**Product**
A layer palletizer for filled sacks, with its sack conveyors, pallet conveyors and a store for empty pallets.

**Who and why**
- We run bagging lines under contract at fertilizer works and build our own equipment.
- Crews now stack 50 kg sacks by hand. One operator and a forklift should run the line.

**Output**
- 500 sacks an hour, two shifts a day
- Sacks of 25 to 50 kg, 600 x 400 x 230 mm when filled
- Layers up to 275 kg; stacks up to 2,000 kg and 1,600 mm high with the pallet
- Flat, square layers that survive a lorry ride

**Must fit**
- Plastic pallets 1,100 x 1,000 x 150 mm, 19 kg, on three runners
- Sacks arrive at 680 mm above the floor
- Our other pallet conveyors run at 650 mm
- 380 V three-phase, 20 kW at most; air at 6 bar
- Floor area 19 x 5 m; headroom 4.3 m
- At most 9 t in all; no module wider than 2.5 m, for the lorry

**Pallet supply**
- At least 8 empty pallets in the store, set down by forklift
- Room for at least 4 spares apart from the main line
- A place to stand behind a finished stack

**Environment and safety**
- Indoors, in damp, corrosive fertilizer dust; electrics to IP54
- EN 415-4 for palletizers
- Rails 1,100 mm high wherever people stand more than 500 mm up
- Safe access for service with the load raised

**Making and cost**
- 30 a year, at a factory cost of 60,000 US dollars or less
- Our shop is a steel fabricator. Its press brake takes 4 m, bar comes in 6 m lengths, and it can't cut gears or harden steel.

# The design

## What 500 sacks an hour means

Five sacks of 600 x 400 make a layer of 1,200 x 1,000: a row of three turned sacks and a row of two straight ones. That is 250 kg, within the 275 kg limit. Eight layers make 2,000 kg. At 175 mm a layer the stack is 8 x 175 + 150 = 1,550 mm high. One layer is due every 36 s.

The worst hoist load comes while a layer is pressed flat. Stack, pallet and carriage (about 200 kg) weigh 21.8 kN, and the press cylinder adds 12 kN. The press plate's own weight, about 1 kN, is neglected below.

## Where to build the layer

| Question | Chosen | Alternative | Why it loses |
|---|---|---|---|
| Level of the layer | High; the pallet sinks | Low; a head lifts each layer | For the eighth layer the head climbs 1,225 mm and returns: 12 s of the 36 at 0.2 m/s, in which no row can be pushed onto it |
| Pallet lift | Chain hoist in a tower | Scissor table | A single scissor with 1,600 stroke needs arms of about 2.3 m; the posts stand 1,710 apart, so it would reach under the neighbouring conveyors |
| Floor under the layer | Two plates that part | One plate | Twice the stroke, and it drags the layer one way |
| Climb | 20° belt | 30° or 12° | 30° needs friction above 0.58; 12° makes the line 20.6 m long |
| Turning | Driven paddles | Fixed peg | A soft sack stops at an uncertain angle |

Sacks pass an intake belt, the incline, and a metering belt with flattener and turner. They collect on a roller table. A pusher sweeps each row onto the plates; the second row drives the first against the back stop. Side plates then close to 1,200.

## Getting the stack onto fixed rollers

Rollers on the carriage would need a travelling drive and cable. Mine stay fixed, and two lift bars dip between them. The gap is 238 - 76 = 162 mm for a bar 80 wide.

At the bottom the bars lie 15 below the roller tops, yet must clear the conveyor's side beams. That leaves 68 mm of height, so the tube is 60 high. An 80 mm keel adds depth between the beams. The pallet sits 30 mm forward of the middle, so a bar's front end takes 8.2 kN. Just outside the keel, 8.2 kN x 210 mm on about 30,000 mm³ gives 57 MPa in S355.

Four endless 16B chains carry the carriage. Under the press they take 33.8/4 = 8.5 kN on average, and the front pair, which hangs nearer the load, 9.3 kN each, against a breaking load of 60 kN. A laser-cut comb lies in each chain. If one of its four teeth took everything, the 8.6 x 15 neck would see 72 MPa in shear and, with the roller 3.3 mm above its root, about 160 MPa in bending. Nuts on an M16 rod level each corner.

A counterweight of 1.56 x 0.70 x 0.07 m weighs 600 kg and cuts the net lifting load to 15.9 kN. The sprocket radius is 69 mm, so the motor needs 1.1 kN·m. During pressing the brake holds (33.8 - 5.9) x 0.069 = 1.9 kN·m; it is rated at 4. That puts 66 MPa of torsion in the 60 mm shaft, reckoned on the 53 mm left under its keyway. Chain pull between the bearings adds bending of the same order.

## What each axis needs

| Axis | Needs | Has |
|---|---|---|
| Hoist, 0.2 m/s | 15.9 kN | 25 kN |
| Pusher, 0.58 m/s | 275 kg at friction 0.5: 1.35 kN | 2.3 kN |
| Stripper plates | 1.35 kN, likewise | 2.3 kN |
| Side plates | 0.67 kN each | 1.87 kN, bore 63 |
| Incline | five sacks, slope and bed friction 0.35: 1.65 kN | 150 N·m / 0.084 m = 1.79 kN |
| Turner | sack inertia 28 (150°/s reached in 0.2 s) and belt friction 47 N·m; head extra | 190 N·m |
| Pallet rollers | 2,019 kg at 5%: 1.0 kN | 120 N·m / 0.038 m = 3.2 kN |
| Pallet lift table | ten pallets and the table itself, about 246 kg: 2.4 kN | 4.7 kN, bore 100 |

Plates and pusher run on ball bushings and 40 mm rods. One plate is fastened to the upper run of two chains and the other to the lower, so they move equally and oppositely. If its whole share of layer and plate (about 0.97 kN) came on one block at mid-span, a stripper rod would sag 2.6 mm over its 1,503 mm span.

The press cylinder, bore 160, gives 12 kN. Two 60 x 60 x 5 ties take it. Without help from the base plate each sees 2.54 kN·m on 17,500 mm³, or 145 MPa, so they are S355. A spring-applied rod lock holds the plate up without air.

The flattener's two drum motors float on a pivot and press by weight. Stop rods set the last gap from 150 to 200.

## Feeding empty pallets

A lift table takes the stack off its fingers and lowers it to 80 above the table's rest. The fingers swing into the second pallet, and the table lowers the first onto two chains. With the table's rest at 640, the walls allow (2,240 - 640 - 80)/150 = 10.1, so 10 pallets. A rear chain track holds four spares and a short cross conveyor one.

## Materials for a saw, a laser and a brake

| Pieces | Material | Process and what it asks |
|---|---|---|
| Posts, deck, conveyor frames | S235 box tube | Sawn, welded; longest 5,957 |
| Stripper and pusher beams, hoods, covers | S235 sheet | Laser, brake; longest bend 3,650 |
| Carriage, combs, press ties | S355 | Sawn or laser-cut |
| Stripper plates, turner paddles | Stainless 304 | Laser, brake; resist fertilizer |
| Hoist, stripper and pusher shafts | C45 | Sawn, keyways milled |
| Guide shoes | Acetal | Sawn, milled; need no grease, only the thin oil that keeps the rails from rusting |
| Counterweight | S235 plate | Flame-cut |

At 30 a year casting patterns and special sections don't pay. Thin tube suits the mass limit: a 100 x 200 x 3 deck beam weighs 13.7 kg/m, against 22.4 for a rolled 200 mm I-beam. Welded-in inserts give thin walls full threads. Sprockets, chains, gear motors and hardened rod are bought, since we can't cut gears or harden. So are rollers, cylinders and controls.

## Cables, hoses and people

Most cables from the deck and the tower's top drop through a hatch into a tray and enter the cabinet's roof. Most others run along the floor into its plinth. The paddles' hoses pass through the hollow turner spindle and a free loop above it.

Six stop buttons, a beam at the stairs' head and light curtains on three sides of the tower cut the drives and vent the cylinders. Mesh with clear panes closes off the front of the counterweight.

## Putting it together and keeping it running

Set the roller conveyors and tower, with carriage, counterweight and hoist shaft. Slide in the stripper and pusher frames; each has 5 mm a side for shims. Add the squaring units, chains and guard, then magazine, tracks, platform, deck, infeed and cabinet.

Lower sprockets slide to take up the lift chains. For service, four 24 mm pins lock the carriage to the posts.

## Check against the brief

| Target | Verdict |
|---|---|
| 500 sacks/h | To be tested: four pusher passes take 4 x 2.14/0.58 = 14.8 s of 36, leaving 21 s to fill rows, square, drop and press the layer, start and stop |
| Two shifts | Life to be tested |
| Sack range | 600 x 400 fits; handling of 25 kg sacks to be tested |
| 275 kg layer, 2,000 kg stack | To be proof-loaded; the drives and sections worked above carry it |
| 1,600 high | Met, 50 under the end beam |
| Flat, square layers | To be tested |
| Pallet fit | Met, but layers overhang 50 at each end |
| 680 infeed, 650 line | Met: intake belt at 660, rollers at 650 |
| 8 in store, 4 spares | Met: 10 and 5 |
| 19 x 5 m, 4.3 m high | Met: 16.85 x 4.53 m, 3.90 m to the lamp's top |
| 9 t | To be weighed: budget 7 t, piece-by-piece estimate 8 t |
| Modules 2.5 m wide | Met: the deck is 2.445 m |
| 380 V, 20 kW; 6 bar | Motor ratings total 18 kW; the draw with losses to be measured. Cylinders are sized at 6 bar |
| IP54 | Motors met (IP55); the cabinet with our own door and its fan, and the sensors, stop buttons and signal lamp, to be confirmed |
| EN 415-4 | To be assessed |
| 1,100 rails | Missed. The deck's rails are 1,102 high, but it lacks toe boards, and its front edge has no rail between the tower's posts or on the stretch of about 450 right of them. On the platform behind the stack they are 745, with its working side open. The deck needs toe boards, a rail on the 450 stretch and a fence that keeps people out of the rows' path between the posts; the platform needs rails 1,100 high, on its working side too |
| Service with load raised | Missed above two layers; up to there, to be proof-loaded. The pins hold the carriage at one height, its top at 1,760, where at most two layers fit under the closed plates; a taller stack must be taken off first. The posts need more pin holes lower down, to lock taller stacks too; their heights have to be worked out |
| 4 m brake, 6 m bar | Met |
| 60,000 dollars | Not costed; common tube, folded sheet and repeated drives serve it |

Weak spots:

- Side plates always close to 1,200, so other sack sizes need new settings or parts.
- Oiled rails and wear bars will rust in this dust unless wiped and re-oiled.
- The curtains stand close to the carriage, so stopping time must be measured. Those at the entry and exit must then move out to the distance that EN ISO 13855 gives for it, the exit's with its muting photocells and clear of a stack waiting on the conveyor, and guards must close the gaps this leaves beside the posts. The rear one has no room to move, since the spare pallets' track runs just behind it, so a fixed guard must take its place.
- Four 6 mm hoses take 14.5 of the spindle's 16 mm bore, which leaves little room for switch leads.

I haven't yet drawn these changes to the deck, platform, posts and curtains, so the model that follows lacks them. All of them hold up its release, because each keeps someone from a fall or from being crushed.

design.py (build123d, millimetres) builds the pieces and their assembly, and ends with product, the parts list, where each made piece names the folder of its shop programs. Part 1 of 8:

FILE: design.py
"""High-level layer palletizer for sacks, with its belts, pallet magazine and pallet conveyors.

X follows the pallets, Y points to the rear; the origin is on the floor under the middle of the tower.
"""
import functools
import math
import re
from collections import namedtuple
from contextlib import contextmanager

from build123d import *


X, Y, Z = Vector(1, 0, 0), Vector(0, 1, 0), Vector(0, 0, 1)
BOTH = (-1, 1)
BLUE, DARK_BLUE, YELLOW, ORANGE, GREY, BRIGHT = "#0d5fd0 paint", "#123f9a paint", "#eaa90e paint", "#ec5418 paint", "#7d8185 paint", "steel"
STEEL, STRONG, STAINLESS, SHAFT_STEEL, ROD_STEEL = "mild steel S235", "structural steel S355", "stainless steel 304", "steel C45", "hardened shaft steel"

SACK_KG, LAYER_KG, STACK_KG = 50, 275, 2000

# Stock sections: w across (Y), h up (Z). Walls
Stock = namedtuple("Stock", "kind w h wall", defaults=(0, 0))
TUBE_CORNER = 1.5  # outer corner radius of box tube, in walls
CLEAR = {4: 4.5, 6: 6.6, 8: 9, 10: 11, 12: 13.5, 16: 17.5, 20: 22}  # clearance holes; a hole at the nominal size is tapped
PITCH = {4: 0.7, 6: 1, 8: 1.25, 10: 1.5, 12: 1.75, 16: 2, 18: 1, 20: 2.5}
HEX_HEAD = {6: (10, 4), 8: (13, 5.3), 10: (16, 6.4), 12: (18, 7.5), 16: (24, 10), 20: (30, 12.5)}  # ISO 4017: across flats, height
CAP_HEAD = {4: 7, 6: 10, 8: 13, 10: 16, 16: 24}  # ISO 4762
PLATE_T, LEAD_IN, SOCKET_D = 10, 0.5, 22  # chamfer of shafts and bores; access hole for an M8 bolt in a tube
INSERT_HOLE, INSERT_L = {8: 14, 10: 17, 12: 22, 16: 25}, {8: 10, 10: 12, 12: 15, 16: 20}  # threaded inserts, welded flush into walls thinner than their bolt

# Roller chains to ISO 606, and their sprockets
Chain = namedtuple("Chain", "pitch depth width tooth")
CHAIN_10B, CHAIN_16B = Chain(15.875, 14.7, 19, 9), Chain(25.4, 21, 36, 16)
ROLLER_TEETH, DRIVE_TEETH, HOIST_TEETH = 13, 25, 17
DRIVE_R = CHAIN_10B.pitch / 2 / math.sin(math.pi / DRIVE_TEETH)
HOIST_R = CHAIN_16B.pitch / 2 / math.sin(math.pi / HOIST_TEETH)
TAKE_UP = 10  # each way, in the slot of an idler's bolt
RUN_PLAY = 0.1  # of a chain's run between its comb and its keeper
# A 10B run is fastened by a comb whose teeth lie between its rollers, screwed to a keeper that lies behind it.
COMB_TEETH, COMB_L, COMB_T, COMB_H, COMB_SPACER, KEEPER_T, KEEPER_LIP = 5, 80, 8, 70, Stock("rect", 20, 15), 5, 10
COMB_SCREWS, KEEPER_BACK = [(x, COMB_SPACER.w / 2 - COMB_H) for x in (-25, 25)], COMB_T / 2 + COMB_SPACER.h + KEEPER_T

# Shafts with DIN 6885 keys (width, height, depth in the shaft, depth in the hub)
SHAFT_D, HOIST_SHAFT_D = 30, 60
KEYS = {SHAFT_D: (8, 7, 4, 3.3), HOIST_SHAFT_D: (18, 11, 7, 4.4)}
KEY_L, HOIST_KEY_L = 40, 100
HUB_D, HUB_END, HUB_SCREW = 56, 36, 24  # drive sprocket's hub: diameter, end and set screw from the teeth
IDLER_ROW, IDLER_L, IDLER_D = 25, 40, 36

# Helical-bevel gear motors: half height and width of the gearbox, motor flange, motor diameter and length, bolt square, bolt, bore, side of the terminal box
Gear = namedtuple("Gear", "half width flange motor_d motor_l square bolt bore box", defaults=(-1,))
SMALL_GEAR, MEDIUM_GEAR = Gear(72, 110, 160, 140, 250, 104, 10, SHAFT_D), Gear(88, 140, 200, 172, 290, 104, 10, SHAFT_D)
HOIST_GEAR = Gear(125, 170, 236, 226, 470, 143, 16, HOIST_SHAFT_D, 1)
GEAR_BOSS, GEAR_SEAT, PLUG_D, PLUG_L = 35, 15, 28, 25  # mounting boss; metal under the heads of the bolts; the cable's M23 plug
GEAR_KEY = 90  # middle of the key, from the mounting face
BEARING_BOLTS, BEARING_FLANGE, BEARING_L = 117, 13, 40  # UCFL206
DRIVE_PLATE, DRIVE_T = (-95, 75, 150), 12  # from, to, height; thickness

# Linear guides: SC40 ball bushing blocks and SK40 supports on hardened rod
ROD_D, BLOCK_L, BLOCK_W, BLOCK_H, BLOCK_AXIS, BLOCK_HOLES = 40, 90, 102, 78, 40, (60, 80)
SUPPORT_T, SUPPORT_AXIS, SUPPORT_BOLTS, SUPPORT_BASE, RING_T = 36, 60, 90, 15, 10
GUIDE_D, BUSH_D, BUSH_BOLTS, BUSH_FLANGE = 30, 45, (35, 49), 10
Air = namedtuple("Air", "bore rod side length square bolt spigot")  # ISO 15552 cylinders
AIR_SPIGOT_L = 6
SENSOR_D, SENSOR_TAB, SENSOR_TAB_T, SENSOR_ARM, GROMMET_D = 18, 50, 5, 105, 14
SENSOR_NOSE, SENSOR_GAP = 20, 4  # a proximity switch reaches 8; it is set in its thread
SENSOR_OFF = SENSOR_NOSE - SENSOR_TAB_T + SENSOR_GAP  # from its tab to the steel that it senses

# Pallet roller conveyors: under the hoist, discharge 1 and discharge 2
ROLL_TOP, ROLLER_D, LINE_HALF = 650, 76, 590
ROLL_Z = ROLL_TOP - ROLLER_D / 2
WIDE_PITCH, CLOSE_PITCH = 143, 119  # the centres of loops of 31 and 28 links
SIDE_BEAM, LEG, STRETCHER, LOW_TIE = Stock("box", 50, 100, 6), Stock("box", 50, 100, 3), Stock("box", 50, 100, 3), Stock("box", 40, 60, 3)
BEAM_TOP = 567
BEAM_Y, BEAM_Z, LEG_TOP = LINE_HALF - SIDE_BEAM.w / 2, BEAM_TOP - SIDE_BEAM.h / 2, BEAM_TOP - SIDE_BEAM.h
ANGLE_T, ANGLE_FOOT, ANGLE_H, ANGLE_BOLT, ANGLE_SLOT = 4, 45, 66, SIDE_BEAM.w / 2, 10
AXLE_D, AXLE_HEX, AXLE_SLOT = 20, 17, 17.4
AXLE_SINK = (AXLE_SLOT - AXLE_HEX) / 2 / math.cos(math.radians(30))  # an axle lies in the V at the foot of its slot
ROW_BACK = (88, 64)  # the two rows of teeth, from the rear end of the axle
COVER_T, COVER_TOP, COVER_W, COVER_MOST, COVER_BOLT = 2, 725, 100, 1500, 150
GUSSET, GUSSET_T = 135, 6
DROP = 311  # gear motor under the rollers
LIFT_X = 2 * WIDE_PITCH + CLOSE_PITCH  # the hoist's bars dip between the rollers here
Bed = namedtuple("Bed", "start length count pitch bolts")  # one pair of axle angles; bolts: the gaps between rollers that they lie in
ENTRY_BED = Bed(-1023, 569, 4, WIDE_PITCH, (0, 2))
HOIST_BED = Bed(-356, 712, 5, WIDE_PITCH, (0, 3))
LONG_BED = Bed(454, 2428, 17, WIDE_PITCH, (0, 5, 10, 15))
END_BED = Bed(2895, 1440, 12, CLOSE_PITCH, (0, 5, 10))
END_BED_GAPS = (4, 10)  # places without a roller
HOIST_LEGS, LONG_LEGS, END_LEGS = (-650, 200), (600, 1345, 2475), (3065, 4155)
STOP_W, STOP_H, STOP_BAR, STOP_Y, STOP_Z = 330, 410, Stock("rect", 90, 8), -210, 370  # it meets the edge of a pallet's deck, 20 under the sacks
BEAM_BOX, BEAM_BOX_X = (120, 84, 30), 2570
PALLET, PALLET_Y = (1100, 1000, 150), -30  # pallets run 20 clear of the chain covers
BLUE_PALLET_AT = (3550, PALLET_Y)

# Tower
POST, POST_X, POST_Y, TOWER_FOOT_T = Stock("box", 120, 120, 5), 915, 845, 20
POST_IN_X, POST_IN_Y, POST_OUT_X, POST_OUT_Y = POST_X - POST.w / 2, POST_Y - POST.w / 2, POST_X + POST.w / 2, POST_Y + POST.w / 2
HEAD_Z, HEAD_W, HEAD_H, HEAD_T, HEAD_FROM, HEAD_L = 3220, 310, 288, 10, -992, 1961
HEAD_X, HEAD_END_T, CAP_T, CAP_LIP = POST_OUT_X - HEAD_W / 2, 6, 2, 48
CAP_BOLTS = (400, HEAD_L - 400)
FRONT_TIE, FRONT_TIE_Z, HEAD_TIE, HEAD_TIE_Y = Stock("box", 50, 100, 5), 2660, Stock("box", 80, 80, 4), -740
LAMP_X, LAMP_Z = 830, 3330
SWITCH_BOX, SWITCH_BOX_ZS, SWITCH_BOX_EAR = (80, 190, 60), (3065, 350), 5
SWITCH_BOX_GLANDS, GLAND_D, GLAND_L = {"top": ((15, SWITCH_BOX[1] / 2, 30), Y), "foot": ((15, -SWITCH_BOX[1] / 2, 30), -Y), "side": ((SWITCH_BOX[0] / 2, -40, 30), X)}, 15, 15
STOP_BUTTON_Z, STOP_BUTTON_BOLTS, BUTTON_PLATE_T, VALVES_Z = 1350, 90, 6, 1700
# Light curtains close the tower's entry and exit above an empty pallet, and its rear between two wings.
CURTAIN, SIDE_CURTAIN_Z, REAR_CURTAIN_Z, REAR_CURTAIN_Y, WING_X, WING_T = (30, 1200, 30), 1450, 900, 1100, POST_IN_X + 10, 4
CURTAIN_SLOT = 4  # in its brackets, to line the beams up.
MUTING_YS = (PALLET_Y - 425, PALLET_Y + 425)  #.
# For service, four pins go through the posts and the carriage's cheeks
LOCK_Z, LOCK_OUT, LOCK_DROP, LOCK_HOLE, LOCK_PIN, RACK_Z, RACK_PITCH = 1480, 32, 280, 25, (24, 220), 950, 44
TRUNK, TRUNK_FROM, TRUNK_TO = Stock("box", 30, 30, 2), 2400, 2950

# Hoist: four endless chains; the carriage hangs on their rear runs, the counterweight on the front runs of the front pair
HOIST_Y, HOIST_Z, LIFT_LINKS, CHAIN_X, TIE_ROW = 870, 3365, 268, 750, 80
TAIL_Z = HOIST_Z - (LIFT_LINKS - HOIST_TEETH) / 2 * CHAIN_16B.pitch
HOIST_BEARING_FLANGE, HOIST_BEARING_L = 18, 65  # UCF212
HOIST_SHAFT_FROM, HOIST_SHAFT_L = -POST_OUT_X - GEAR_BOSS - HOIST_GEAR.width, 2225
TAIL_PAD_T, TAIL_SLOT, TAIL_SLEEVE_L, TAIL_BOLTS, TAIL_TAKE_UP = 25, 18.5, 98, ((-42, -10), (-42, -90)), (-8, 30)  # the pad slides down to take up its chain.
CARRIAGE_TOP, HOIST_RANGE = 2150, (-1515, 85)
CARRIAGE_BEAM, CARRIAGE_Y, CARRIAGE_HALF = Stock("box", 80, 140, 5), 690, 783
LIFT_BAR, CHEEK_T, CHEEK_H, ANCHOR_T = Stock("box", 80, 60, 8), 12, 320, 20
KEEL_T, KEEL_H, KEEL_HALF, LOCATOR_H, LOCATOR_PLAY = 20, 80, 480, 50, 5
# A comb lies in each lift chain, on a slide in a socket that keeps it there
LIFT_COMB_TEETH, LIFT_COMB_T, COMB_SLIDE, COMB_SLIDE_L, COMB_SOCKET, COMB_SOCKET_L = 4, 15, Stock("rect", 40, 30), 100, Stock("box", 80, 60, 5), 110
COMB_DROP, ANCHOR_DROP, ANCHOR_ROD_IN, ANCHOR_ROD_L, ANCHOR_ROD_GRIP = 60, 165, 39, 150, 30  # from the top of what hangs; from the chain's pitch line
SOCKET_OUT, SOCKET_ASIDE = CHAIN_16B.depth / 2 + RUN_PLAY + COMB_SOCKET.wall, CARRIAGE_HALF - CHAIN_X - COMB_SOCKET.h / 2
RAIL, RAIL_FROM, RAIL_TO = Stock("rect", 20, 40), 310, 2245
SHOE, SHOE_FLOOR, SHOE_PLAY, SHOE_BOLTS, SHOE_SEAT, SHOE_BORE = (100, 80, 40), 17.5, 1.5, 48, 16, 20
SHOE_SLEEVE, SHOE_SLEEVE_BORE, SHOE_COLLAR, SHIM_T = 13.8, 10.5, 2, 2  # a shoe is set to its rail by the shim, and sideways in the wide bores.
HOIST_SENSOR_ZS, HOIST_SENSOR_OUT = {"hoist down": 375, "hoist up": 2205}, 30  # they meet the edges of a cheek 30 before each end.
SHOE_DROPS, SHOE_KEY_Z, SHOE_KEY_D = (60, 200), 1150, 14  # a key reaches the screws through the posts.
BUFFER_D, BUFFER_H, BUFFER_Y, BUFFER_LUG_T, BRACKET_T, BRACKET_LAP = 40, 15, POST_IN_Y + 20, 20, 8, 30  # a bracket that laps the post's side wall carries each lug.
WEIGHT, WEIGHT_Y, WEIGHT_Z = (1560, 700, 70), -1036, 130
WEIGHT_SHOES = (70, WEIGHT[1] - 70)
GUIDE_POST, GUIDE_POST_X, GUIDE_POST_Y, GUIDE_TIE_ZS = Stock("box", 80, 80, 4), 880, -1040, (450, 1480)

# Front guard
GUARD_HALF, GUARD_FROM, GUARD_TO, GUARD_BACK = 890, TOWER_FOOT_T, 2390, GUIDE_POST_Y - GUIDE_POST.w / 2
GUARD_TUBE, GUARD_BAR, GUARD_BAR_Z = Stock("box", 50, 100, 2), Stock("box", 25, 60, 2), 680
GUARD_IN = GUARD_HALF - GUARD_TUBE.h
SIGN_FROM, SIGN_TO, SIGN_T = 1280, 1965, 2
MESH_CELL, MESH_STRAND = (56, 104), 4.5
# Clear panes behind the mesh keep fingers from the counterweight
PANES, PANE_T, PANE_STRIP, PANE_PLAY, PANE_HOLE, PANE_SCREW_X = 3, 5, Stock("rect", 25, 8), 2, 8.2, 200
PANE_PITCH, PANE_FROM, PANE_TO = 2 * GUARD_IN / PANES, GUARD_FROM + GUARD_TUBE.h, GUARD_TO - GUARD_TUBE.h
PANE_STRIP_ZS = [z + way * PANE_STRIP.w / 2 for z, way in ((PANE_FROM, 1), (GUARD_BAR_Z, 0), (SIGN_FROM, 1), (SIGN_TO, -1), (PANE_TO, -1))]
GUARD_BOLT_X, GUARD_BOLT_ZS = 864, (205, 1205, 2205)

# Where the stripper frame, the pusher frame and the deck are bolted to the posts
FRAME_SHIM = 5  # the two frames slide in with this gap on each side, and are then shimmed
STRIP_BACK, PUSH_BACK = POST_IN_Y - FRAME_SHIM, POST_IN_X - FRAME_SHIM
STRIP_BOLTS = [(POST_X + dx, 2340) for dx in (-30, 30)]
PUSH_BOLT_Y, PUSH_BOLT_ZS = POST_IN_Y + 30, (2830, 2930)
DECK_BOLTS = [(dx, z) for dx in (-30, 30) for z in (1960, 2240)]

# Stripper: two plates on ball bushings, one on each run of two chains
STRIP_HALF, STRIP_Z, STRIP_H, STRIP_T, STRIP_FLANGE = 1790, 2250, 200, 6, 45
STRIP_TOP, STRIP_AXIS, STRIP_END = STRIP_Z + STRIP_H, STRIP_Z + STRIP_H / 2, Stock("box", 50, 150, 3)  # a stack of 1600 passes 50 under the end beam
STRIP_SHAFT_X, STRIP_CHAIN_Y, STRIP_LINKS = 1700, STRIP_BACK - STRIP_T - IDLER_ROW, 454
STRIP_TRAVEL, LEAF_W, LEAF_HALF, LEAF_T, LEAF_TOP, LEAF_GAP = 750, 748, 734, 4, 2430, 2
LEAF_FLANGE, LEAF_RIB, LEAF_RIB_HALF, LEAF_LUG_X = 44, Stock("box", 40, 40, 2), 615, 380
LUG_T, LUG_BAR, LUG_BAR_L, LUG_BAR_Y, LUG_SCREWS = 25, Stock("rect", 12, 40), 480, 712, (-210, 0, 210)
STRIP_ROD_Y, STRIP_ROD_Z = 680, LEAF_TOP - LEAF_T - BLOCK_AXIS
LEAF_BLOCKS = (SUPPORT_T / 2 + RING_T + BLOCK_L / 2, 680)
STRIP_SUPPORT_X = LEAF_BLOCKS[1] + STRIP_TRAVEL + LEAF_BLOCKS[0]
STRIP_SHAFT = (STRIP_BACK + GEAR_BOSS + MEDIUM_GEAR.width, STRIP_BACK + BEARING_L + 5)  # to the front and to the rear of y = 0
STRIP_KEYS = [STRIP_SHAFT[0] + y for y in (-STRIP_BACK - GEAR_KEY, 13 - STRIP_CHAIN_Y, STRIP_CHAIN_Y - 13)]
FLANGE_BOLT_Y = STRIP_BACK - 29
PLATE_SENSORS = {"plates closed": (LEAF_LUG_X - COMB_L / 2 - SENSOR_OFF, -1), "plates open": (LEAF_LUG_X + STRIP_TRAVEL + COMB_L / 2 + SENSOR_OFF, 1)}
PLATE_SENSOR_Z, SENSOR_LEAD = 2337, 45
STACK_EYE = (-480, 2322)  # in line with a pallet's corner blocks
IDLER_PLATE_T, IDLER_PLATE_BOLTS = 5, 50
GROMMET_XS = [x + way * (SENSOR_TAB_T + 40 + SENSOR_LEAD) for x, way in PLATE_SENSORS.values()]
BACK_STOP_Y, BACK_STOP_TOP, BACK_STOP_HALF, BACK_STOP_BOLTS = PALLET_Y - PALLET[1] / 2, 2670, 590, (-500, 0, 500)
BACK_STOP_SET = (-95, 10)  # in its slots; at the first the opening takes a layer 1250 deep

# Squaring units: both cylinders run to the ends of their strokes, and so centre a layer 1200 long
SQUARE_STROKE, SQUARE_AIR, SQUARE_Z, SQUARE_RODS, SQUARE_ROD_L = 160, Air(63, 20, 75, 121, 56.5, 8, 45), 2570, 620, 710
SIDE_PLATE_X, SIDE_PLATE_T, SIDE_PLATE_HALF, SIDE_PLATE_Z = 760, 6, 590, (2440, 2720)
HOOD_FROM, HOOD_TO, HOOD_HALF, HOOD_TOP, HOOD_T = 850, 1310, 600, 2660, 2
BEARER, CYLINDER_WALL_T, CYLINDER_X = Stock("box", 60, 30, 4), 12, 880
BEARER_XS, BEARER_TOP = (HOOD_FROM + BEARER.w / 2, HOOD_TO - BEARER.w / 2), STRIP_TOP + BEARER.h
SQUARE_OUT = CYLINDER_X - SIDE_PLATE_X - SIDE_PLATE_T

# Pusher
PUSH_FROM, PUSH_TO, PUSH_Z, PUSH_H, PUSH_T = -720, 2930, 2760, 310, 6
PUSH_FRONT_Z, PUSH_FRONT_H = 2680, 300
PUSH_ROD_X, PUSH_ROD_Z, PUSH_CHAIN_X, PUSH_AXIS = 600, 2900, 490, 2960
PUSH_HOME, PUSH_TRAVEL, PUSH_BLOCKS, PUSH_PLATE_T = 2535, 2140, 260, 12
CARRIAGE_END = PUSH_BLOCKS / 2 + BLOCK_L / 2 - 2
PUSH_REACH = PUSH_BLOCKS / 2 + LEAF_BLOCKS[0]
PUSH_SUPPORT_YS = (PUSH_HOME - PUSH_TRAVEL - PUSH_REACH, PUSH_HOME + PUSH_REACH)
PUSH_SHAFT_Y, PUSH_LINKS, PUSH_TIE, PUSH_SENSOR_X = 2800, 348, Stock("box", 60, 60, 5), -420
PUSH_BEARING_X, PUSH_GUARD_T, PUSH_GUARD_HALF = 545, 1.5, 670  # a bearing stands beside each sprocket.
PUSH_TIE_BOLTS = [side * PUSH_ROD_X + hand * SUPPORT_BOLTS / 2 for side in BOTH for hand in BOTH]
PUSH_SHAFT = (PUSH_BACK + GEAR_BOSS + MEDIUM_GEAR.width, PUSH_BEARING_X + 10)  # to the left and to the right of x = 0
PUSH_KEYS = [PUSH_SHAFT[0] + x for x in (-PUSH_BACK - GEAR_KEY, 13 - PUSH_CHAIN_X, PUSH_CHAIN_X - 13)]
BLADE_Y, BLADE_Z, BLADE_H, BLADE_HALF = 2610, 2478, 220, 590  # it waits behind a turned sack, and passes between the closed side plates.
BLADE_T, BLADE_FLANGE, HANGER_X = 5, 72, 350
PUSH_LEG, PUSH_LEG_Y, PUSH_LEG_BOLT_X, PUSH_LEG_BOLTS, PUSH_LEG_CAP_T = Stock("box", 50, 50, 4), 2870, PUSH_BACK - 29, (-45, 45), 6

# Top press, which flattens the layer on the stack once the plates are open
PRESS_AIR, PRESS_STROKE, PRESS_RODS, PRESS_TIE_Y, PRESS_BASE_T = Air(160, 40, 180, 180, 140, 16, 65), 250, 560, 140, 12
PRESS_PLATE, PRESS_T, PRESS_PLATE_Z, TOP_TIE = (1180, 920), 8, 2740, Stock("box", 60, 60, 5)
PRESS_RIB, PRESS_RIB_L, PRESS_RIB_Y = Stock("rect", 10, 70), 1100, 32
PRESS_CROSS_RIB, PRESS_CROSS_RIB_L, PRESS_BASE_HALF, ROD_LOCK = Stock("rect", 20, 35), 400, 790, (110, 120, 12)  # the lock's diameter, length and flange
TOP_TIE_Z = PUSH_Z + PUSH_H - 46
PRESS_Z = TOP_TIE_Z + TOP_TIE.h / 2 + PRESS_BASE_T
PRESS_OUT = PRESS_Z - PRESS_PLATE_Z

# Chain conveyors: pallet feed, rear track and tray conveyor. Each is drawn from the axis of its tail idlers
STRAND_TEETH, STRAND_RAIL, STRAND_TIE, STRAND_LEG, WEAR_BAR = 19, Stock("box", 50, 150, 3), Stock("box", 50, 50, 3), Stock("box", 50, 100, 3), Stock("rect", 30, 12)
STRAND_R = CHAIN_16B.pitch / 2 / math.sin(math.pi / STRAND_TEETH)
STRAND_Z = ROLL_TOP - STRAND_R - CHAIN_16B.depth / 2
STRAND_TOP = ROLL_TOP - CHAIN_16B.depth - WEAR_BAR.h  # of the rails; the chains return inside them
STRAND_UNDER, STRAND_TIE_TOP, STRAND_GAP, STRAND_LAP, STRAND_PLATE_H = STRAND_TOP - STRAND_RAIL.h, 594, 95, 220, 160
GAUGE, TRAY_GAUGE = 830, 980
FEED_TAIL, FEED_L = -3560, 2440

# Pallet magazine
MAG_X, MAG_HALF, MAG_DEPTH, MAG_T, MAG_FROM, MAG_TO = -3070, 610, 600, 2, 815, 2240
MAG_FLARE, MAG_MOUTH, MAG_MOUTH_TO, MAG_STOP_Y, MAG_STOP_W = (90, 150), (70, 105), 2330, 510, 200
MAG_POST, MAG_RIB, MAG_RIB_ZS, MAG_BEAM, MAG_TOP_BEAM = Stock("box", 70, 70, 4), Stock("box", 40, 40, 2), (840, 1440), Stock("box", 50, 200, 3), Stock("box", 60, 120, 3)
MAG_POST_X, MAG_POST_Y, MAG_POST_TOP = MAG_HALF + MAG_T + MAG_POST.w / 2, MAG_DEPTH - MAG_POST.w / 2, MAG_TO - 10
MAG_INNER = MAG_POST_X - MAG_POST.w / 2
MAG_GUIDE, MAG_GUIDE_Z = Stock("box", 20, 80, 2), 770
MAG_RAMP, MAG_RAMP_W, MAG_RAMP_T = ((-MAG_STOP_Y, 965), (-580, 1100)), 120, 5  # leads a stack that is set short past the fingers and the guide.
FEED_COVER = (-2380, -2035)
APRON_TO, FEED_BEARER_XS = -1260, (-3380, -1330)
GANTRY_X, GANTRY_POST, GANTRY_TOP, PALLET_GUIDE, PALLET_GUIDE_Z = -1780, Stock("box", 40, 80, 3), 855, Stock("box", 40, 25, 2), 765
STEER_Y, STEER_XS = PALLET_Y + PALLET[1] / 2, (-1400, -1040)  # the rear guide steers a pallet clear of the chain covers.
FINGER_Z, FINGER_X, FINGER_W, FINGER_H, FINGER_HOOK, FINGER_LEVER, FINGER_STROKE = 695, 290, 90, 235, 60, 100, 32
FINGER_SWING = math.degrees(math.atan2(FINGER_STROKE, FINGER_LEVER))
CLEVIS_PIN, CLEVIS_D = 45, 10
FINGER_OUT = FINGER_Z - CLEVIS_PIN - STRAND_TOP
TABLE_AIR, TABLE_STROKE, TABLE_OUT, TABLE_RODS, TABLE, TABLE_T = Air(100, 25, 110, 208, 89, 10, 55), 320, 30, 480, (800, 770), 8
TABLE_BAR, TABLE_BAR_X = Stock("rect", 30, 8), 330  # they carry all three runners of a pallet.
TABLE_BASE_W, TABLE_BASE_T = 220, 12

# Rear track and tray conveyor: each holds pallets for a forklift, apart from the line
TRACK_Y, TRACK_TAIL, TRACK_L, TRACK_LEGS, TRACK_TIES = 1700, 4230, 5530, (300, 1950, 3600, 5230), (300, 800, 1950, 3600, 4650, 5230)
BLACK_PALLET_AT, TRACK_STOP_Z = (1575, 1670), 705
TRAY_X, TRAY_HEAD, TRAY_L, TRAY_LEGS, TRAY_T = 3800, 2350, 960, (270, 690), 3
TRAY_FROM, TRAY_STOP_Y, TRAY_STOP_Z, TRAY_STOP, TRAY_BRACKET = -50, 930, 665, Stock("box", 50, 50, 3), (140, 110)
TRAY_HOOK_Y, TRAY_HOOK_Z, TRAY_HOOK = 3075, 560, (150, 250, 50)  # reach, height, width

# Step-over platform
WALK_FROM, WALK_TO, WALK_FRONT, WALK_REAR, WALK_TOP, WALK_T = 2830, 4460, 690, 1110, 890, 3
WALK_TUBE, WALK_LOW_Z, WALK_STRUT_X, WALK_STRETCHER_Z = Stock("box", 60, 60, 2), 720, 3140, 215
WALK_STEP, WALK_STEP_TOPS = 200, (680, 465)
WALK_HAND, WALK_HAND_TOP, WALK_KNEE_Z, WALK_POST_XS = Stock("box", 30, 30, 2), 1635, 1147, (2845, 3100, 3530, 3965, 4400)
WALK_UNDER = WALK_TOP - WALK_T - WALK_TUBE.h

# Deck. Its legs, handrails, stairs, dead plate and conveyors are bolted on, so that it travels flat
DECK_TOP, FLOOR_T, DECK_BEAM, DECK_LEG = 2200, 3, Stock("box", 100, 200, 3), Stock("box", 120, 120, 3)
DECK_LEFT, DECK_RIGHT, DECK_FRONT, DECK_REAR, DECK_END_T = -4500, 1460, 1150, 3350, 12
DECK_Z, DECK_UNDER, DECK_NOSE = DECK_TOP - FLOOR_T - DECK_BEAM.h / 2, DECK_TOP - FLOOR_T - DECK_BEAM.h, POST_OUT_Y + DECK_END_T
FLOOR_L = (DECK_RIGHT - DECK_LEFT) / 4
DECK_LEGS = [(POST_X, 2600), (-370, 2600), (DECK_LEFT + 60, DECK_FRONT + 60), (DECK_LEFT + 60, DECK_REAR - 60), (DECK_LEFT + FLOOR_L, DECK_REAR - 60)]
JOIST, JOIST_XS, TOWER_JOIST_XS = Stock("box", 50, 100, 3), (-3820, -3400, -2650, -2250, -1890), (-450, 0, 450)
SPLICE_BOLTS, SPLICE_PAD_T, SPLICE_T = (160, 90), 15, 8
DEAD_PLATE, DEAD_TOP, DEAD_T, DEAD_BEARER = (-720, 720, 625, 1855), 2456, 4, Stock("box", 50, 50, 3)
DEAD_X, DEAD_LEG_YS = 450, (DECK_FRONT + 50, 1780)
DEAD_GUIDE, DEAD_GUIDE_H, DEAD_GUIDE_T = ((690, 640), (690, 1150), (715, 1300)), 200, 3  # keeps the rows off the lift chains.

# Handrails and stairs
HAND_POST = Stock("box", 35, 35, 3)
HAND_TUBE, KNEE_TUBE, HAND_TOP, KNEE_Z, HAND_FOOT_T = Stock("box", 35, 35, 2), Stock("box", 25, 25, 2), 3302, 2770, 10
HAND_PAD_T, HAND_BOLTS, STAIR_BEAM_Z = 12, ((-40, 0), (40, 0)), DECK_TOP + 750  # a light beam crosses the stairs' head.
HAND_BASE = DECK_TOP + HAND_PAD_T + HAND_FOOT_T
RAIL_LEFT, RAIL_RIGHT, RAIL_FRONT, RAIL_REAR = DECK_LEFT + HAND_TUBE.w / 2, DECK_RIGHT - 20, DECK_FRONT + 30, DECK_REAR - 50
REAR_POST_XS, FRONT_POST_XS = (RAIL_LEFT, -4230, -2900, -1585, -380, 833, RAIL_RIGHT), (-4200, -2940, -1700, -1090)
RIGHT_POST_YS, LEFT_POST_YS, RIGHT_RAIL_FROM, FRONT_RAIL_TO = (935, 2300), (1400, 2700), 730, -960
STAIR_ANGLE, STAIR_STEPS, STRINGER, TREAD_D = 40, 10, Stock("box", 140, 35, 2), 250
STAIR_YS, STAIR_POST_DROPS, STAIR_KNEE_DROP, STAIR_BOLT_Z = (LEFT_POST_YS[1], RAIL_REAR), (150, 1025, 1900), 560, 2085

# Row table
ROW_TOP, ROW_FRONT, ROW_SPAN, ROW_T, ROW_PAD = 2460, 1870, 860, 5, Stock("rect", 60, 15)
ROW_Z, ROW_BASE, ROW_BED = ROW_TOP - ROLLER_D / 2, DECK_TOP + ROW_PAD.h, Bed(-828, 1932, 13, WIDE_PITCH, (1, 5, 11))
ROW_DRIVE_LEAN, ROW_STOP_X, ROW_STOP_H, ROW_STOP_POST, ROW_STOP_BOLT_Z = 25, 620, 120, Stock("box", 50, 50, 5), (30, 90)
ROW_COVER, ROW_COVER_BOLT_XS, ROW_COVER_BOLT_Z = (2386, ROW_TOP + 10), (40, 895, 1890), 2398
ROW_STOP_Z, ROW_STOP_YS = ROW_TOP + 15, (ROW_FRONT - 35, ROW_FRONT + ROW_SPAN + 35)
SACK_GUIDE_Z, SACK_GUIDE_H, SACK_GUIDE_T, SACK_GUIDE_BOLTS = ROW_TOP + 30, 120, 6, (30, 90)

# Flattener and turner over the metering belt
# Two drum motors in a frame that floats on a pivot press the sack by their weight
FLAT_X, FLAT_Z, FLAT_CHEEK, FLAT_CHEEK_T, FLAT_HALF = -2500, 2760, (820, 190), 12, 296
FLAT_PIVOT, FLAT_ROLLS, FLAT_TIE = (-310, 45), ((60, 0), (300, -25)), (180, 65)  # gaps of 200 and 175 over the belt
FLAT_ARM, FLAT_LUG, FLAT_LUG_X, FLAT_LUG_ZS, FLAT_ROD_AT = (0, 45), 56, -85, (-52, 83), (10, 0)  # two stop rods set the last gap from 150 to 200
TURN_X, TURN_POST, TURN_SPAN, BRIDGE_Z, BRIDGE_T, TURN_EYE_Z = -1560, Stock("box", 80, 80, 4), 1130, 2990, 15, 2560
TURN_HEAD_Z, TURN_HEAD_T, TURN_RANGE = 2850, 12, (-90, 180)
TURN_DOG, TURN_DOG_AT, TURN_STOP_AT = Stock("rect", 30, 30), (0, -140), (-85, 95)  # the head's dog passes the home switch, and meets the bridge's a little beyond either end of the range
SPINDLE = Stock("tube", SHAFT_D, wall=7)  # the paddles' hoses pass through it
SPINDLE_L = BRIDGE_Z + BRIDGE_T + GEAR_BOSS + SMALL_GEAR.width - TURN_HEAD_Z - TURN_HEAD_T
# Two paddles swing down to grip a sack that lies on the belt, and up again so that it can leave whichever way they stand
SWING_Y, SWING_DROP, SWING_RANGE = 170, 60, (-10, 70)
SWING_BODY, SWING_FACE, SWING_BOLTS, SWING_FLANGE, SWING_FLANGE_BOLTS = (80, 160, 120), 12, (50, 120), 80, 40
PADDLE, PADDLE_T, PADDLE_OUT, PADDLE_DROP, PADDLE_FLARE = (300, 195), 5, 40, 90, (35, 20)  # out and drop: from the swing's axis

# Belt conveyors: intake, incline and metering belt. Each is drawn from the axis of its tail pulley
BELT_Y, BELT_HALF, BELT_W, BELT_T, DRUM_D, DRUM_L = 2230, 300, 480, 4, 160, 510
BELT_RAIL, BELT_TIE, BELT_LEG, BED_T, BED_HALF = Stock("box", 50, 150, 3), Stock("box", 50, 50, 3), Stock("box", 50, 80, 3), 2, 275
RAIL_GAP = -DRIVE_PLATE[0]  # from a pulley's axis to the end of the rails
TAIL_AXLE, TAIL_FLATS, TAIL_PLATE, TAKE_UP_Y, TAKE_UP_LUG, TAKE_UP_L = 345, 24, 90, BELT_HALF + 22, 70, 140
DRUM_SHAFT = (BELT_HALF + GEAR_BOSS + SMALL_GEAR.width, BELT_HALF + BEARING_L + 5)  # from the belt's middle to the motor's end and to the bearing's
DRUM_HUB_D, DRUM_HUB_L, DRUM_HUB_SCREW, DRUM_DISC_Y, NIP_GUARD_T, NIP_GAP = 56, 45, 32, DRUM_L / 2 - 2 * PLATE_T, 2, 5
INTAKE_AT, INTAKE_L, INTAKE_LEGS, INTAKE_TIE_Z, INTAKE_GUIDE_Z = (-11900, 576), 1480, (160, 1320), 255, 760
INCLINE_AT, INCLINE_L, INCLINE_ANGLE, SKIRT = (-10200, 490), 5570, 20, Stock("rect", 3, 80)
PEDESTAL_XS, PEDESTAL_POST, PEDESTAL_BAR, PEDESTAL_DROP = (-9400, -8400, -5500), Stock("box", 100, 100, 4), Stock("box", 80, 80, 4), 225
PEDESTAL_FOOT, PEDESTAL_T, PEDESTAL_LINK_Z = [(290, 0), (290, 150), (55, 380)], 4, 430
SACK, SACK_AT, SACK_RUN = (600, 400, 230), 1750, 3000  # five make a layer of 1200 x 1000
METER_AT, METER_L, METER_LEGS = (-4750, 2396), 3830, (330, 930, 2100, 3230)
METER_FOOT_T, METER_BOLT = 6, 95

# Control cabinet
CABINET_X, CABINET_Y, CABINET, CABINET_T, PLINTH = -550, 2800, (800, 550, 1800), 2, 100
PANEL, PANEL_T, PANEL_OFF, PANEL_Z, PANEL_BOLTS, DOOR_BOLTS = (720, 1500), 4, 25, 980, (660, 1440), (760, 1200)
UNIT_EAR, UNIT_EAR_T, COARSE_M8 = 18, 5, 10
FAN, FAN_BOLTS, FAN_Z, OUTLET_Z, OUTLET_T = (205, 45), 180, -700, 640, 25
SMALL_INVERTER, LARGE_INVERTER, CONTROLLER, POWER_SUPPLY, SAFETY_RELAY, CONTACTORS, VALVE_ISLAND = (72, 150, 140), (130, 260, 180), (260, 100, 75), (70, 125, 115), (135, 100, 115), (150, 125, 110), (260, 90, 85)
MAIN_SWITCH, TOUCH_PANEL, AIR_UNIT = WALL_UNITS = (130, 180, 100), (280, 200, 60), (220, 200, 90)  # outside, on the left wall
WALL_UNIT_Y, WALL_UNIT_ZS, WALL_BUTTON_Z, SPIGOT_D = 200, (1200, 1550, 650), 980, 50
CABINET_STUD, DOOR_STUD = (CABINET[1] - 80, 500), (-300, -400)
PANEL_ROWS, INVERTER_PITCH = (1550, 1280, 1020, 650), 92
SMALL_DRIVES = ("stripper", "pusher", "incline", "intake", "metering belt", "turner", "row table", "pallet feed", "hoist rollers", "discharge 1", "discharge 2", "rear track", "tray conveyor", "flattener")

# The deck's cables drop through a hatch under the dead plate into a tray
LANES_X, HATCH_Y, HATCH, CABLE_TRAY_Z, ENTRY_Y, WIRING_Y, FLOOR_LANE_Y = -820, 1450, (230, 140), DECK_UNDER - 60, 3080, 3285, 1450
MOTOR_CABLE, HOIST_CABLE, SENSOR_CABLE, EARTH_LEAD, MAINS_CABLE, PADDLE_HOSE, AIR_HOSE, AIR_MAIN = 10, 14, 5, 6, 20, 6, 10, 16
ROOF_CABLES = [HOIST_CABLE] + 7 * [MOTOR_CABLE] + 11 * [SENSOR_CABLE]
FLOOR_CABLES = [MAINS_CABLE] + 8 * [MOTOR_CABLE] + [EARTH_LEAD] + 23 * [SENSOR_CABLE]

# The top press's hose hangs over the right pusher beam: points and directions
PRESS_HOSE = [((90, 60, PRESS_Z + 30), X), ((760, 60, 3130), X), ((868, 80, 3040), (0, 1, -3)), ((862, 100, 2920), -Z), ((862, -40, 2790), (0, -1, -1)),
              ((862, -160, 2700), -Z), ((875, 0, 2672), Y), ((875, 560, 2672), Y), ((1000, 720, 2700), Y)]


PIECES = {}


def title(make):
    """The name of a piece. Screws go in with thread lock, but for those through plastic housings."""
    name = re.sub(r"\bm(?=\d)", "M", make.__name__[5:].replace("_", " ").capitalize())
    return f"{name}, thread lock" if re.search("bolt_m|(?<!housing_)screw_m", make.__name__) else name


def made(finish, material=STEEL, **words):
    """Lists the piece as one that the shop makes."""
    def listed(make):
        PIECES[title(make)] = {"folder": make.__name__[5:], "material": material, "finish": finish, **words}
        return functools.cache(make)
    return listed


def bought(name, finish=None, material=None, **words):
    """Lists the piece as one that is bought under that name."""
    def listed(make):
        PIECES[title(make)] = {"bought": name, **({"finish": finish, "material": material or STEEL} if finish else {}), **words}
        return functools.cache(make)
    return listed


def thread(d, start, end, male=False):
    return {"male": male, "d": d, "pitch": PITCH[d], "from": list(start), "to": list(end)}


def at(origin, x=X, z=Z):
    """The place with its own X and Z along these."""
    return Location(Plane(origin, x_dir=x, z_dir=z))


def facing(origin, z):
    return at(origin, Y if abs(z.X) > 0.9 else X, z)


def upright(x, y, z):
    """For a bar that stands: its h lies along X."""
    return at((x, y, z), Z, X)


def lying(middle, x, y, t):
    """For a plate of thickness t with its middle plane through this point, and its own X and Y along these."""
    return at(Vector(middle) - x.cross(y) * (t / 2), x, x.cross(y))


def square(a, b=None):
    return [(i * a / 2, j * (b or a) / 2) for i in BOTH for j in BOTH]


def block(x0, x1, y0, y1, z0, z1, mode=Mode.ADD):
    with Locations(((x0 + x1) / 2, (y0 + y1) / 2, (z0 + z1) / 2)):
        Box(abs(x1 - x0), abs(y1 - y0), abs(z1 - z0), mode=mode)


def barrel(d, z0, z1, places=((0, 0),), mode=Mode.ADD):
    with Locations(*[(x, y, (z0 + z1) / 2) for x, y in places]):
        Cylinder(d / 2, abs(z1 - z0), mode=mode)


def peg(d, start, way, length, mode=Mode.ADD):
    with Locations(facing(Vector(start) + way * (length / 2), way)):
        Cylinder(d / 2, length, mode=mode)


def lead_in(d, *mouths):
    """Chamfers a bore along Z at its lower and its upper mouth."""
    with Locations(*[facing((0, 0, z), way) for z, way in zip(mouths, (Z, -Z))]):
        Cone(d / 2 + 2 * LEAD_IN, d / 2, 2 * LEAD_IN, align=(Align.CENTER, Align.CENTER, Align.MIN), mode=Mode.SUBTRACT)


def pierce(holes, reach):
    """Holes (point on the face, axis, diameter[, depth]) through the wall at that point."""
    for size in sorted({hole[2:] for hole in holes}):
        with Locations(*[facing(hole[0], hole[1]) for hole in holes if hole[2:] == size]):
            Cylinder(size[0] / 2, 2 * (size[1] if len(size) > 1 else reach), mode=Mode.SUBTRACT)


def bar(stock, length, start=0, end=0, holes=(), keyways=()):
    """A sawn length of stock along X. start, end: mitres; keyways: (middle, length), on top."""
    with BuildPart() as piece:
        with BuildSketch(Plane.YZ.offset(-stock.w)):
            if stock.kind == "box":
                RectangleRounded(stock.w, stock.h, TUBE_CORNER * stock.wall)
                RectangleRounded(stock.w - 2 * stock.wall, stock.h - 2 * stock.wall, (TUBE_CORNER - 1) * stock.wall, mode=Mode.SUBTRACT)
            elif stock.kind == "rect":
                Rectangle(stock.w, stock.h)
            else:
                Circle(stock.w / 2)
                if stock.wall:
                    Circle(stock.w / 2 - stock.wall, mode=Mode.SUBTRACT)
        extrude(amount=length + 2 * stock.w)
        split(bisect_by=Plane((0, 0, 0), z_dir=X.rotate(Axis.Z, -start)), keep=Keep.TOP)
        split(bisect_by=Plane((length, 0, 0), z_dir=X.rotate(Axis.Z, -end)), keep=Keep.BOTTOM)
        if stock.kind == "round" or keyways:
            chamfer(piece.edges().filter_by(GeomType.CIRCLE).group_by(SortBy.RADIUS)[-1], LEAD_IN)
        pierce(holes, stock.wall + 1 if stock.wall else max(stock.w, stock.h))
        for middle, long in keyways:
            wide, _, deep, _ = KEYS[stock.w]
            with BuildSketch(Plane.XY.offset(stock.w / 2 - deep)):
                with Locations((middle, 0)):
                    SlotOverall(long, wide)
            extrude(amount=deep, mode=Mode.SUBTRACT)
    piece.part.sawn = (stock, length, start, end)
    return piece.part


def plate(t, outline, holes=(), windows=(), corner=0):
    """A flat cut plate on z = 0. outline: corners, or (x0, x1, y0, y1); holes: (x, y, d); windows: (x0, x1, y0, y1)."""
    if not isinstance(outline[0], tuple):
        x0, x1, y0, y1 = outline
        outline = [(x0, y0), (x1, y0), (x1, y1), (x0, y1)]
    with BuildPart() as piece:
        with BuildSketch() as blank:
            Polygon(*outline, align=None)
            if corner:
                fillet(blank.vertices(), corner)
            for x, y, d in holes:
                with Locations((x, y)):
                    Circle(d / 2, mode=Mode.SUBTRACT)
            for x0, x1, y0, y1 in windows:
                with Locations(((x0 + x1) / 2, (y0 + y1) / 2)):
                    Rectangle(abs(x1 - x0), abs(y1 - y0), mode=Mode.SUBTRACT)
        extrude(amount=t, dir=Z)
    return piece.part


def bend_radius(t):
    return t if t < 4 else 1.5 * t


def bent_section(t, path, plane):
    """The section of a bent sheet: path runs along one face, and the metal lies to its left."""
    points = [Vector(*p) for p in path]
    lefts = [Z.cross((b - a).normalized()) for a, b in zip(points, points[1:])]
    sides = [p + (a + b) * (t / (1 + a.dot(b))) for p, a, b in zip(points, [lefts[0], *lefts], [*lefts, lefts[-1]])]
    with BuildSketch(plane) as section:
        Polygon(*[(p.X, p.Y) for p in points + sides[::-1]], align=None)
        for p, q, a, b in zip(points[1:], sides[1:], lefts, lefts[1:]):
            outer, inner = (p, q) if a.cross(b).Z > 0 else (q, p)
            fillet(section.vertices().sort_by_distance(inner)[0], bend_radius(t))
            fillet(section.vertices().sort_by_distance(outer)[0], bend_radius(t) + t)
    return section.sketch


def folded(t, path, length, holes=(), cuts=(), hexagons=()):
    """Sheet bent to a path of (y, z), from x = 0 to length. cuts: (x0, x1, y0, y1, z0, z1); hexagons: (point, across flats), along Y, each open upward as a slot."""
    with BuildPart() as piece:
        extrude(bent_section(t, path, Plane.YZ), amount=length, dir=X)
        pierce(holes, t + 1)
        for cut in cuts:
            block(*cut, mode=Mode.SUBTRACT)
        if hexagons:
            with BuildSketch(*[Plane(point, x_dir=X, z_dir=Y) for point, _ in hexagons]):
                flats = hexagons[0][1]
                RegularPolygon(flats / 2, 6, major_radius=False, rotation=30)
                Rectangle(flats, 2 * flats, align=(Align.CENTER, Align.MAX))
            extrude(amount=t + 1, both=True, mode=Mode.SUBTRACT)
    return piece.part


def channel(t, height, flange, length, **features):
    """A bent channel: its back on y = 0 from z = 0 up, its flanges toward +Y."""
    return folded(t, [(flange, height), (0, height), (0, 0), (flange, 0)], length, **features)


def pan(t, length, width, depth, holes=()):
    """A sheet on z = 0 with four edges bent up."""
    corner = bend_radius(t) + 2 * t
    with BuildPart() as piece:
        for plane, across, along in ((Plane.YZ, width, length), (Plane.XZ, length, width)):
            path = [(-across / 2, depth), (-across / 2, 0), (across / 2, 0), (across / 2, depth)]
            extrude(bent_section(t, path, plane), amount=along / 2 - corner, both=True)
        pierce(holes, t + 1)
    return piece.part


# Screws and keys

def hexagon(across_flats, z0, z1, mode=Mode.ADD):
    with BuildSketch(Plane.XY.offset(z0)) as flats:
        RegularPolygon(across_flats / 2, 6, major_radius=False)
    extrude(flats.sketch, amount=z1 - z0, mode=mode)


def hex_bolt(d, length):
    with BuildPart() as bolt:
        hexagon(HEX_HEAD[d][0], 0, HEX_HEAD[d][1])
        barrel(d, -length, 0)
    return bolt.part


def cap_screw(d, length):
    with BuildPart() as screw:
        barrel(CAP_HEAD[d], 0, d)
        barrel(d, -length, 0)
        hexagon(0.8 * d, 0.45 * d, d, Mode.SUBTRACT)
    return screw.part


@bought("ISO4017 M6x12")
def make_bolt_m6():
    return hex_bolt(6, 12)


@bought("ISO4017 M8x16")
def make_bolt_m8():
    return hex_bolt(8, 16)


@bought("ISO4017 M12x20")
def make_short_bolt_m12():
    return hex_bolt(12, 20)


@bought("ISO4017 M12x25")
def make_bolt_m12():
    return hex_bolt(12, 25)


@bought("ISO4017 M12x30")
def make_long_bolt_m12():
    return hex_bolt(12, 30)


@bought("ISO4017 M16x45")
def make_long_bolt_m16():
    return hex_bolt(16, 45)


@bought("ISO4017 M20x40")
def make_bolt_m20():
    return hex_bolt(20, 40)


@bought("ISO4017 M20x120")
def make_long_bolt_m20():
    return hex_bolt(20, 120)


@bought("ISO4762 M6x20")
def make_screw_m6():
    return cap_screw(6, 20)


@bought("ISO4762 M4x10")
def make_housing_screw_m4():
    return cap_screw(4, 10)


@bought("ISO4762 M6x20")
def make_housing_screw_m6():
    return cap_screw(6, 20)


@bought("ISO4762 M8x30")
def make_screw_m8():
    return cap_screw(8, 30)


@bought("ISO4762 M10x25")
def make_screw_m10():
    return cap_screw(10, 25)


@bought("ISO4762 M16x35")
def make_screw_m16():
    return cap_screw(16, 35)


@bought("ISO7380 M10x20")
def make_button_screw_m10():
    with BuildPart() as screw:
        Cone(8.75, 5, 5.5, align=(Align.CENTER, Align.CENTER, Align.MIN))
        barrel(10, -20, 0)
        hexagon(6, 2, 5.5, Mode.SUBTRACT)
    return screw.part


@bought("ISO7380 M6x12")
def make_pane_screw():
    with BuildPart() as screw:
        Cone(5.25, 3, 3.3, align=(Align.CENTER, Align.CENTER, Align.MIN))
        barrel(6, -12, 0)
        hexagon(4, 1.2, 3.3, Mode.SUBTRACT)
    return screw.part


SET_SCREW_L = 12


@bought(f"ISO4026 M8x{SET_SCREW_L}")
def make_set_screw_m8():
    with BuildPart() as screw:
        barrel(8, -SET_SCREW_L, 0)
        chamfer(screw.edges().sort_by(Axis.Z)[0], 0.6)
        hexagon(4, -4, 0, Mode.SUBTRACT)
    return screw.part


NUT_H = {12: 10.8, 16: 14.8}  # ISO 4032


def hex_nut(d):
    with BuildPart() as nut:
        hexagon(HEX_HEAD[d][0], 0, NUT_H[d])
        barrel(d, 0, NUT_H[d], mode=Mode.SUBTRACT)
    return nut.part


@bought("ISO4032 M12")
def make_nut_m12():
    return hex_nut(12)


@bought("ISO4032 M16")
def make_nut_m16():
    return hex_nut(16)


def insert_words(d):
    return {"name": f"weld-in threaded insert M{d}, {INSERT_L[d]} long, for a hole of {INSERT_HOLE[d]}", "finish": BRIGHT, "threads": [thread(d, (0, 0, 0), (0, 0, -INSERT_L[d]))]}


def threaded_insert(d):
    with BuildPart() as insert:
        barrel(INSERT_HOLE[d] - 0.2, -INSERT_L[d], 0)
        barrel(d, -INSERT_L[d], 0, mode=Mode.SUBTRACT)
    return insert.part


@bought(**insert_words(8))
def make_insert_m8():
    return threaded_insert(8)


@bought(**insert_words(10))
def make_insert_m10():
    return threaded_insert(10)


@bought(**insert_words(12))
def make_insert_m12():
    return threaded_insert(12)


@bought(**insert_words(16))
def make_insert_m16():
    return threaded_insert(16)


def for_inserts(holes):
    return [(x, y, INSERT_HOLE[d]) for x, y, d in holes]


def key(shaft_d, length):
    with BuildPart() as piece:
        with BuildSketch():
            SlotOverall(length, KEYS[shaft_d][0])
        extrude(amount=KEYS[shaft_d][1])
    return piece.part


@bought("parallel key DIN 6885 A 8 x 7 x 40", BRIGHT, SHAFT_STEEL)
def make_key():
    return key(SHAFT_D, KEY_L)


def keyed_bore(d, z0, z1):
    """The bore of a hub, with its keyway toward +X."""
    barrel(d, z0, z1, mode=Mode.SUBTRACT)
    block(0, d / 2 + KEYS[d][3], -KEYS[d][0] / 2, KEYS[d][0] / 2, z0, z1, Mode.SUBTRACT)


# Chains and sprockets

def pitch_radius(chain, teeth):
    return chain.pitch / 2 / math.sin(math.pi / teeth)


def chain_centres(chain, teeth, links):
    return (links - teeth) / 2 * chain.pitch


def toothed_row(chain, teeth, z):
    """One row of teeth at z, between the two shoulders that the chain's plates lie on."""
    r = pitch_radius(chain, teeth)
    tooth = ((r - 0.32 * chain.pitch, -0.36), (r, -0.18), (r + 0.22 * chain.pitch, -0.06), (r + 0.22 * chain.pitch, 0.06), (r, 0.18), (r - 0.32 * chain.pitch, 0.36))
    with BuildSketch(Plane.XY.offset(z)) as row:
        Polygon(*[(far * math.cos(2 * math.pi * (k + turn) / teeth), far * math.sin(2 * math.pi * (k + turn) / teeth)) for k in range(teeth) for far, turn in tooth], align=None)
    extrude(row.sketch, amount=chain.tooth / 2, both=True)
    barrel(2 * r - chain.depth, z - chain.width / 2, z + chain.width / 2)

def chain_loop(chain, teeth, centres, taut=None, links=False):
    """A closed chain round two equal sprockets at x = 0 and centres. taut: at each sprocket, the side (y) whose run bears on it. Links"""
    r = pitch_radius(chain, teeth)
    seat = 2 * r - chain.depth
    with BuildPart() as loop:
        with BuildSketch():
            with Locations((centres / 2, 0)):
                SlotCenterToCenter(centres, 2 * r + chain.depth)
                SlotCenterToCenter(centres, seat + (2 if taut else 0), mode=Mode.SUBTRACT)
            for x, side in zip((0, centres), taut or ()):
                with Locations((x, side * (seat / 2 + 1))):
                    Rectangle(chain.pitch, 2)
        extrude(amount=chain.width / 2, both=True)
        with BuildSketch():
            with Locations((centres / 2, 0)):
                SlotCenterToCenter(centres, 2 * r + 0.44 * chain.pitch + 1.2)
                if links:
                    with GridLocations(2 * chain.pitch, 0, int(centres / 2 / chain.pitch), 1):
                        Rectangle(chain.pitch, 2 * r + 2 * chain.depth)
        extrude(amount=chain.tooth / 2 + 0.5, both=True, mode=Mode.SUBTRACT)
    return loop.part


def comb_outline(chain, teeth, length, back):
    """A straight row of teeth along x, with the chain's pitch line on y = 0 and its back toward -y."""
    p, tip = chain.pitch, 0.22 * chain.pitch + 0.6 - RUN_PLAY
    tooth = ((0.36 * p, -0.32 * p), (0.17 * p, -0.13 * p), (0.17 * p, 0.08 * p), (0.08 * p, tip))
    flanks = [*tooth, *[(-x, y) for x, y in tooth[::-1]]]
    row = [(((teeth - 1) / 2 - k) * p + x, y) for k in range(teeth) for x, y in flanks]
    return [(-length / 2, -back), (length / 2, -back), (length / 2, row[0][1]), *row, (-length / 2, row[0][1])]


@made(BRIGHT, STRONG)
def make_chain_comb():
    return plate(COMB_T, comb_outline(CHAIN_10B, COMB_TEETH, COMB_L, COMB_H), [(x, y, 8) for x, y in COMB_SCREWS])


@made(BRIGHT)
def make_comb_spacer():
    return bar(COMB_SPACER, COMB_L, holes=[((COMB_L / 2 + x, 0, COMB_SPACER.h / 2), Z, CLEAR[8]) for x, _ in COMB_SCREWS])


KEEPER_TOP = CHAIN_10B.depth / 2 + RUN_PLAY + KEEPER_T


@made(GREY)
def make_chain_keeper():
    return folded(KEEPER_T, [(KEEPER_TOP, -KEEPER_LIP), (KEEPER_TOP, KEEPER_BACK), (-COMB_H, KEEPER_BACK)], COMB_L, [((COMB_L / 2 + x, y, KEEPER_BACK), Z, CLEAR[8]) for x, y in COMB_SCREWS])


def hub_sprocket(chain, teeth):
    with BuildPart() as wheel:
        toothed_row(chain, teeth, 0)
        barrel(HUB_D, 0, HUB_END)
        keyed_bore(SHAFT_D, -HUB_END, HUB_END)
        lead_in(SHAFT_D, -chain.width / 2, HUB_END)
        peg(8, (0, 0, HUB_SCREW), -X, HUB_D, Mode.SUBTRACT)
    return wheel.part


def idler_wheel(chain, teeth):
    with BuildPart() as wheel:
        toothed_row(chain, teeth, IDLER_ROW)
        barrel(IDLER_D + 0.1, 0, 2 * IDLER_ROW, mode=Mode.SUBTRACT)
    return wheel.part


def idler_sleeve():
    with BuildPart() as sleeve:
        barrel(IDLER_D, 0, IDLER_L)
        barrel(16, 0, IDLER_L, mode=Mode.SUBTRACT)
    return sleeve.part


@bought("sprocket 10B, 25 hardened teeth, bored 30 H7 with keyway", "blackened steel", SHAFT_STEEL, threads=[thread(8, (-HUB_D / 2, 0, HUB_SCREW), (-SHAFT_D / 2, 0, HUB_SCREW))])
def make_drive_sprocket():
    return hub_sprocket(CHAIN_10B, DRIVE_TEETH)


IDLER = "idler sprocket 10B, 25 teeth, on a sealed ball bearing"


@bought(IDLER, "blackened steel", SHAFT_STEEL)
def make_idler_sprocket():
    return idler_wheel(CHAIN_10B, DRIVE_TEETH)


@bought(IDLER, BRIGHT, SHAFT_STEEL, threads=[thread(16, (0, 0, 0), (0, 0, IDLER_L))])
def make_idler_sleeve():
    return idler_sleeve()


# Gear motors and bearings: the mounting face is z = 0, the shaft runs along Z

def gear_case(gear):
    """Gearbox, flange, finned motor along +X, terminal box with its plug, and fan cowl."""
    top, axis, nose = GEAR_BOSS + gear.width, GEAR_BOSS + gear.width / 2, 1.4 * gear.half
    fins_from, cowl, r = nose + 80, nose + 80 + 0.62 * gear.motor_l, gear.motor_d / 2
    with BuildPart() as case:
        with BuildSketch():
            RectangleRounded(gear.square + 3.2 * gear.bolt, gear.square + 3.2 * gear.bolt, gear.bolt)
        extrude(amount=GEAR_BOSS)
        with BuildSketch(Plane.XY.offset(GEAR_BOSS)):
            with Locations(((nose - gear.half) / 2, 0)):
                RectangleRounded(nose + gear.half, 2 * gear.half, 0.2 * gear.half)
        extrude(amount=gear.width)
        peg(0.95 * gear.width, (nose, 0, axis), X, 35)
        peg(gear.flange, (nose + 35, 0, axis), X, 28)
        peg(gear.motor_d - 22, (nose + 63, 0, axis), X, cowl - nose - 63)
        with BuildSketch(Plane((fins_from, 0, axis), x_dir=Y, z_dir=X)):
            with PolarLocations(r - 8, 18):
                Rectangle(14, 5)
        extrude(amount=cowl - fins_from)
        peg(gear.motor_d, (cowl, 0, axis), X, 0.38 * gear.motor_l)
        chamfer(case.faces().sort_by(Axis.X)[-1].edges(), 0.12 * gear.motor_d)
        block(fins_from + 15, fins_from + 15 + 0.6 * gear.motor_d, gear.box * (r + 52), gear.box * (r - 25), axis - 0.55 * r, axis + 0.55 * r)
        peg(PLUG_D, terminal(gear), -X, PLUG_L)
        barrel(gear.bore + 26.1, 0, top, mode=Mode.SUBTRACT)
        barrel(CLEAR[gear.bolt], 0, top, square(gear.square), Mode.SUBTRACT)
        barrel(2 * gear.bolt, GEAR_SEAT, top, square(gear.square), Mode.SUBTRACT)
    return case.part


def terminal(gear):
    """Where the cable enters a motor's plug, from +X."""
    return (1.4 * gear.half + 95 + 0.6 * gear.motor_d + PLUG_L, gear.box * (gear.motor_d / 2 + 28), GEAR_BOSS + gear.width / 2)


def hollow_shaft(gear, capped=False):
    top = GEAR_BOSS + gear.width
    with BuildPart() as shaft:
        barrel(gear.bore + 26, 2, top + 4)
        if capped:
            barrel(gear.bore + 50, top + 1, top + 14)
            chamfer(shaft.edges().sort_by(Axis.Z)[-1], 3)
        keyed_bore(gear.bore, 0, top + 4)
        lead_in(gear.bore, 2)
    return shaft.part


FAST_MOTOR = "helical-bevel gear motor 1.5 kW 380 V IP55, 16:1, keyed hollow shaft 30 with clamp collar, with 20 N m brake and encoder"
BELT_MOTOR = "helical-bevel gear motor 0.75 kW 380 V IP55, 25:1, keyed hollow shaft 30 with clamp collar"
SLOW_MOTOR = "helical-bevel gear motor 0.75 kW 380 V IP55, 40:1, keyed hollow shaft 30 with clamp collar, with 10 N m brake and encoder"


@bought(FAST_MOTOR, ORANGE, "cast iron", grams=42000)
def make_fast_gear_motor():
    return gear_case(MEDIUM_GEAR)


@bought(FAST_MOTOR, "blackened steel", SHAFT_STEEL)
def make_fast_motor_output():
    return hollow_shaft(MEDIUM_GEAR, capped=True)


@bought(BELT_MOTOR, ORANGE, "cast iron", grams=24000)
def make_belt_gear_motor():
    return gear_case(SMALL_GEAR)


@bought(BELT_MOTOR, "blackened steel", SHAFT_STEEL)
def make_belt_motor_output():
    return hollow_shaft(SMALL_GEAR)


@bought(SLOW_MOTOR, DARK_BLUE, "cast iron", grams=27000)
def make_slow_gear_motor():
    return gear_case(SMALL_GEAR)


@bought(SLOW_MOTOR, "blackened steel", SHAFT_STEEL)
def make_slow_motor_output():
    return hollow_shaft(SMALL_GEAR)


BEARING = "flange bearing UCFL206, sealed, with clamp collar"
